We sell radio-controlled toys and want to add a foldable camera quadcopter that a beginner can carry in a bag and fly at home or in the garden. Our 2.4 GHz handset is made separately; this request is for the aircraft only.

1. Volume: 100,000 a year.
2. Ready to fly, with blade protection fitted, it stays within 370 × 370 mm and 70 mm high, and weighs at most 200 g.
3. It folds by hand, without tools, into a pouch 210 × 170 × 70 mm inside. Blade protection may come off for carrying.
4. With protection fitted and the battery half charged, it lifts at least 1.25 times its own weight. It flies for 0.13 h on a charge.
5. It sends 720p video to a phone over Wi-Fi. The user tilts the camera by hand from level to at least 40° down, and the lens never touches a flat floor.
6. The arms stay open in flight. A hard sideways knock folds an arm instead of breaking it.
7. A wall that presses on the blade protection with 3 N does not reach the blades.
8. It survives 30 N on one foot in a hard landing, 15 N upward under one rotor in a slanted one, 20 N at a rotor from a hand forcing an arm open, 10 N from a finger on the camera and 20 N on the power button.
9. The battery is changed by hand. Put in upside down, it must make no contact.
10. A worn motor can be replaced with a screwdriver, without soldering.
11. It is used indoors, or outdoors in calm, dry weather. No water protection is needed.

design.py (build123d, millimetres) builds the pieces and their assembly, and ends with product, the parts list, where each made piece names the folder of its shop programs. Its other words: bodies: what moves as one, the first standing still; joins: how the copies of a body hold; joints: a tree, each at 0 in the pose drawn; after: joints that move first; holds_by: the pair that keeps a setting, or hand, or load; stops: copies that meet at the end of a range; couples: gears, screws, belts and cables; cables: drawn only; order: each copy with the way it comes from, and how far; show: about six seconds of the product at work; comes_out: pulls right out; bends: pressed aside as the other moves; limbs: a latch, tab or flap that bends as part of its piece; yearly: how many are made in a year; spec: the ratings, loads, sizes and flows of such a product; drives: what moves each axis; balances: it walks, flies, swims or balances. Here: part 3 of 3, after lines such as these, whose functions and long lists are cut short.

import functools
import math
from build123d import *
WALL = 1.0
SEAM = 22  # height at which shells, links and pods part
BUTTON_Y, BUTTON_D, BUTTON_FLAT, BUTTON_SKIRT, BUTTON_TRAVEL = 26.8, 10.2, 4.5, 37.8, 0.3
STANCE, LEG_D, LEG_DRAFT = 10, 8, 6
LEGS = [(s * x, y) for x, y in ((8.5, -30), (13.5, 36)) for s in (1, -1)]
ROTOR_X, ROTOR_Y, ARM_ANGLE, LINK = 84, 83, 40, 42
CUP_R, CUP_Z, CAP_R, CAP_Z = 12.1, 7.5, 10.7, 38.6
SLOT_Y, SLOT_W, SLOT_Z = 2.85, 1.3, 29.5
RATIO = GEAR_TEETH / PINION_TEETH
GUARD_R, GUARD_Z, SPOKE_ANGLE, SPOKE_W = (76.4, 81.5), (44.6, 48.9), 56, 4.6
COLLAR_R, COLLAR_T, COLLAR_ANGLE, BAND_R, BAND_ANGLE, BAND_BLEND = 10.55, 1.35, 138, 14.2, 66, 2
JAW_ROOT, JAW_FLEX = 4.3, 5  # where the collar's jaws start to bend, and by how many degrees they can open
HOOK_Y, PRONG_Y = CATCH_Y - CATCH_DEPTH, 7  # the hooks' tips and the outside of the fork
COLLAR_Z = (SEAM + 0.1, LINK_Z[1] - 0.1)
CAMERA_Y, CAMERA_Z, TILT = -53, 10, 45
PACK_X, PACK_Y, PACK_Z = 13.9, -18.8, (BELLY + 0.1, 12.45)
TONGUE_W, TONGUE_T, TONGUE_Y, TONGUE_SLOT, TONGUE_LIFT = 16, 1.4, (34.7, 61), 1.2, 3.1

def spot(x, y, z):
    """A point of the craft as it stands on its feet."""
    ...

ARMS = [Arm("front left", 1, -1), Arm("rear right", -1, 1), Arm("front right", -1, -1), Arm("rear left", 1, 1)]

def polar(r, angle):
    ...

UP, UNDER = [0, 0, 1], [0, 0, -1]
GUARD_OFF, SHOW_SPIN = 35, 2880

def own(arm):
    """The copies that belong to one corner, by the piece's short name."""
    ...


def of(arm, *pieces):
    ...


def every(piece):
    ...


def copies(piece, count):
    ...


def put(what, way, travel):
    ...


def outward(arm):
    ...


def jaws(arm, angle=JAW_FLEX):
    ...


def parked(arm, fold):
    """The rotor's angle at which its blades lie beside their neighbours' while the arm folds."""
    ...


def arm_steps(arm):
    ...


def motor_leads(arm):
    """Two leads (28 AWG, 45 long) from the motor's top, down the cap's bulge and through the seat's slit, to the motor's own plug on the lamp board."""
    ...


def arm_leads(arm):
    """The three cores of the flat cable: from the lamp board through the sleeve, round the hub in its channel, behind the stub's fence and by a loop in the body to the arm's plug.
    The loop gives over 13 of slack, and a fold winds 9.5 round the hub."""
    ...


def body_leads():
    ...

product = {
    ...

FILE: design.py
    "limbs": [*[{"name": name, "of": own(arm)["Guard"], "box": [[-CUP_R, min(s * (HOOK_Y - 0.1), s * 13), COLLAR_Z[0] - 0.5], [JAW_ROOT - WALL, max(s * (HOOK_Y - 0.1), s * 13), COLLAR_Z[1] + 0.5]],
                 "at": arm.at(LINK + JAW_ROOT, s * arm.hand * COLLAR_R, SEAM + 2), "axis": [0, 0, -s], "range": [0, JAW_FLEX]} for arm in ARMS for name, s in zip(jaws(arm), (1, -1))],
              {"name": "battery latch", "of": "Battery case-1", "box": [[-TONGUE_W / 2 - 0.3, TONGUE_Y[0] + 0.5, -2], [TONGUE_W / 2 + 0.3, TONGUE_Y[1] + 0.3, PACK_Z[0] + TONGUE_T + 0.3]],
               "at": spot(0, TONGUE_Y[0] + 0.5, PACK_Z[0] + TONGUE_T / 2), "axis": [1, 0, 0], "range": [0, 7]}],
    "bends": [of(arm, "Detent leaf", "Link cover") for arm in ARMS],
    "stops": [
        *[stop for arm in ARMS for stop in ({"joint": f"{arm.name} elbow", "at": 0, "between": [own(arm)["Link cover"], "Lower shell-1"]},
                                            {"joint": f"{arm.name} elbow", "at": arm.fold, "between": [own(arm)["Link"], "Upper shell-1"]})],
        *[{"joint": "camera tilt", "at": angle, "between": ["Camera front-1", "Camera cheek-1"]} for angle in (0, TILT)],
        {"joint": "power button", "at": BUTTON_TRAVEL, "between": ["Switch plunger-1", "Switch-1"]},
        {"joint": "battery", "at": 0, "between": ["Battery case-1", "Lower shell-1"]}],
    "couples": [{"follows": f"{arm.name} motor", "drive": f"{arm.name} rotor", "ratio": -RATIO, "between": of(arm, "Pinion", "Gear")} for arm in ARMS],
    # A motor gives 1.3 mN m at 2.45 A and 38,700 rpm, and 1.6 mN m at its 3 A limit; through 9:48 at 85% that is 5.7 and 7.3 mN m, at 7,250 rpm, where a propeller lifts 58 g.
    # The half-charged cell (3.83 V) reaches this through 50 milliohms of pack and 70 of cable, shunt and switch a motor: the four lift 237 g then, 262 g on a full cell
    # and 225 g at 3.7 V. With its guards on it weighs 166 g, and hovers at 6,130 rpm on 4.1 mN m.
    "drives": [{"joint": f"{arm.name} rotor", "by": of(arm, "Motor", "Motor shaft"), "rated": 0.0057, "peak": 0.0073, "speed": 43500, "brake": False} for arm in ARMS],
    "balances": True,
    # Rails. VBAT: the cell, 3.7 V, 5.7 A in a hover, 10 A at full throttle and 12.3 A at the limit (the cell gives 20 A, its protection and plugs 15), by two 20 AWG leads
    # from the contact board to the power plug on the flight board.
    # +3V0: regulator U5 on the flight board, 30 mA, for controller, inertial sensor, barometer and radio, which all sit on that board; the radio has a wire antenna.
    # Motors: VBAT, 2.45 A each, MOSFETs Q1 to Q4 (25 V, 60 A) with flyback diodes D1 to D4 (40 V, 2 A), by the first two cores of each arm's cable, the lamp board and the motor's plug. No brakes or encoders.
    # Each has a 20 milliohm shunt that the controller reads every millisecond: it holds the motor to 3 A, and after 0.2 s at that limit, as with a blocked rotor,
    # it stops all four until the throttle is lowered.
    # Lamps: VBAT, 10 mA each, MOSFET Q5, by the first and third core. Wi-Fi board: VBAT, 0.25 A, MOSFET Q6, by two leads of the camera plug; the other two are a serial line,
    # for the handset's capture key and the phone's commands. It feeds the camera through the ribbon.
    # Stop: the power button or the handset makes the controller turn all MOSFETs off, and resistors at their gates keep them so; pulling the battery isolates the craft.
    "cables": [*[cable for arm in ARMS for cable in motor_leads(arm) + arm_leads(arm)], *body_leads()],
    # Lamp boards, contact board, Wi-Fi board and motors come with their leads and plugs on, so nothing is soldered or crimped in the craft.
    # A motor's plug goes through its seat ahead of it, and the power plug through the tray's window. A motor is changed with the body open and its arm lifted off the post
    "order": [
        *[step for arm in ARMS for step in arm_steps(arm)],
        {"group": "camera", "steps": [{"put": ["Camera front-1"]}, put("Camera module-1", [0, 1, 0], 25), put("Camera back-1", [0, 1, 0], 15), put(copies("Camera screw", 2), [0, 1, 0], 15),
                                      *[put(f"{piece}-{n}", [s, 0, 0], 8) for piece in ("O-ring", "Camera cheek") for n, s in ((1, 1), (2, -1))]]},
        {"group": "contacts", "steps": [{"put": ["Contact board-1"]}, put("Battery plug-1", [0, 1, 0], 5)]},
        {"group": "flight board", "steps": [{"put": ["Flight board-1"]}, put([*every("Arm socket"), "Camera socket-1", "Power socket-1"], UP, 5), put(["Switch-1", "Switch plunger-1"], UP, 10)]},
        {"group": "top", "steps": [{"put": ["Upper shell-1"]}, put("Canopy-1", UP, 20), put(copies("Canopy screw", 2), UNDER, 20)]},
        {"group": "battery", "steps": [{"put": ["Battery case-1"]}, put("Cell-1", UP, 15), put("Battery lid-1", UP, 8)]},
        {"put": ["Lower shell-1"]}, put("@camera", [0, -1, 0], 30), put("@contacts", UP, 25), put("Tray-1", UP, 25), put(copies("Tray screw", 4), UP, 25),
        put("@flight board", UP, 10), put("Wi-Fi board-1", UP, 10), put(copies("Board screw", 6), UP, 15), put(every("Detent leaf"), UP, 10),
        *[put(f"@{arm.name} arm", UP, 20) for arm in ARMS], put([*every("Arm plug"), "Camera plug-1", "Power plug-1"], UP, 10), put("Button-1", UP, 8),
        put("@top", UP, 30), put(copies("Shell screw", 8), UNDER, 28), put(copies("Foot", 4), UNDER, 5),
        put(every("Propeller"), UP, 12), put(every("Propeller screw"), UP, 12),
        *[put(own(arm)["Guard"], outward(arm), 30) for arm in ARMS], put("@battery", [0, 1, 0], 85)],
    "show": [{"move": {"power button": BUTTON_TRAVEL}, "seconds": 0.3}, {"move": {"power button": 0}, "light": True, "seconds": 0.3},
             {"move": {f"{arm.name} rotor": 1800 for arm in ARMS} | {"camera tilt": TILT}, "seconds": 2, "steady": True},
             {"move": {f"{arm.name} rotor": parked(arm, 0) for arm in ARMS} | {"camera tilt": 0}, "seconds": 1.2, "steady": True},
             {"move": {name: angle for arm in ARMS for name, angle in jaws(arm).items()}, "seconds": 0.1},
             {"move": {f"{arm.name} guard": GUARD_OFF for arm in ARMS}, "seconds": 0.7},
             {"move": {f"{arm.name} elbow": arm.fold for arm in ARMS} | {f"{arm.name} rotor": parked(arm, arm.fold) for arm in ARMS}, "seconds": 1.6}],
    # Loads: a hard landing on one foot, a slanted one on a pod, a wall against a guard and along it, a hand that opens an arm against its stop, and a finger on the camera and on the button.
    "spec": {"grams": 145, "size": [331, 329, 63], "volts": 3.7, "run_hours": 0.13,
             "loads": [{"on": "Foot-1", "newtons": 30, "way": UP, "at": spot(*LEGS[0], -STANCE)}, {"on": "Pod cup-1", "newtons": 15, "way": UP, "at": ARMS[0].at(LINK, 0, CUP_Z)},
                       *[{"on": "Guard-1", "newtons": 3, "way": [*polar(1, ARMS[0].angle - turn), 0], "at": ARMS[0].at(LINK + GUARD_R[1], 0, GUARD_Z[0] + 1)} for turn in (180, 90)],
                       {"on": "Pod cap-1", "newtons": 20, "way": [*polar(1, ARMS[0].angle - 90), 0], "at": ARMS[0].at(LINK, CAP_R, SLOT_Z)},
                       {"joint": "camera tilt", "newtons": 10}, {"joint": "power button", "newtons": 20}]},
}
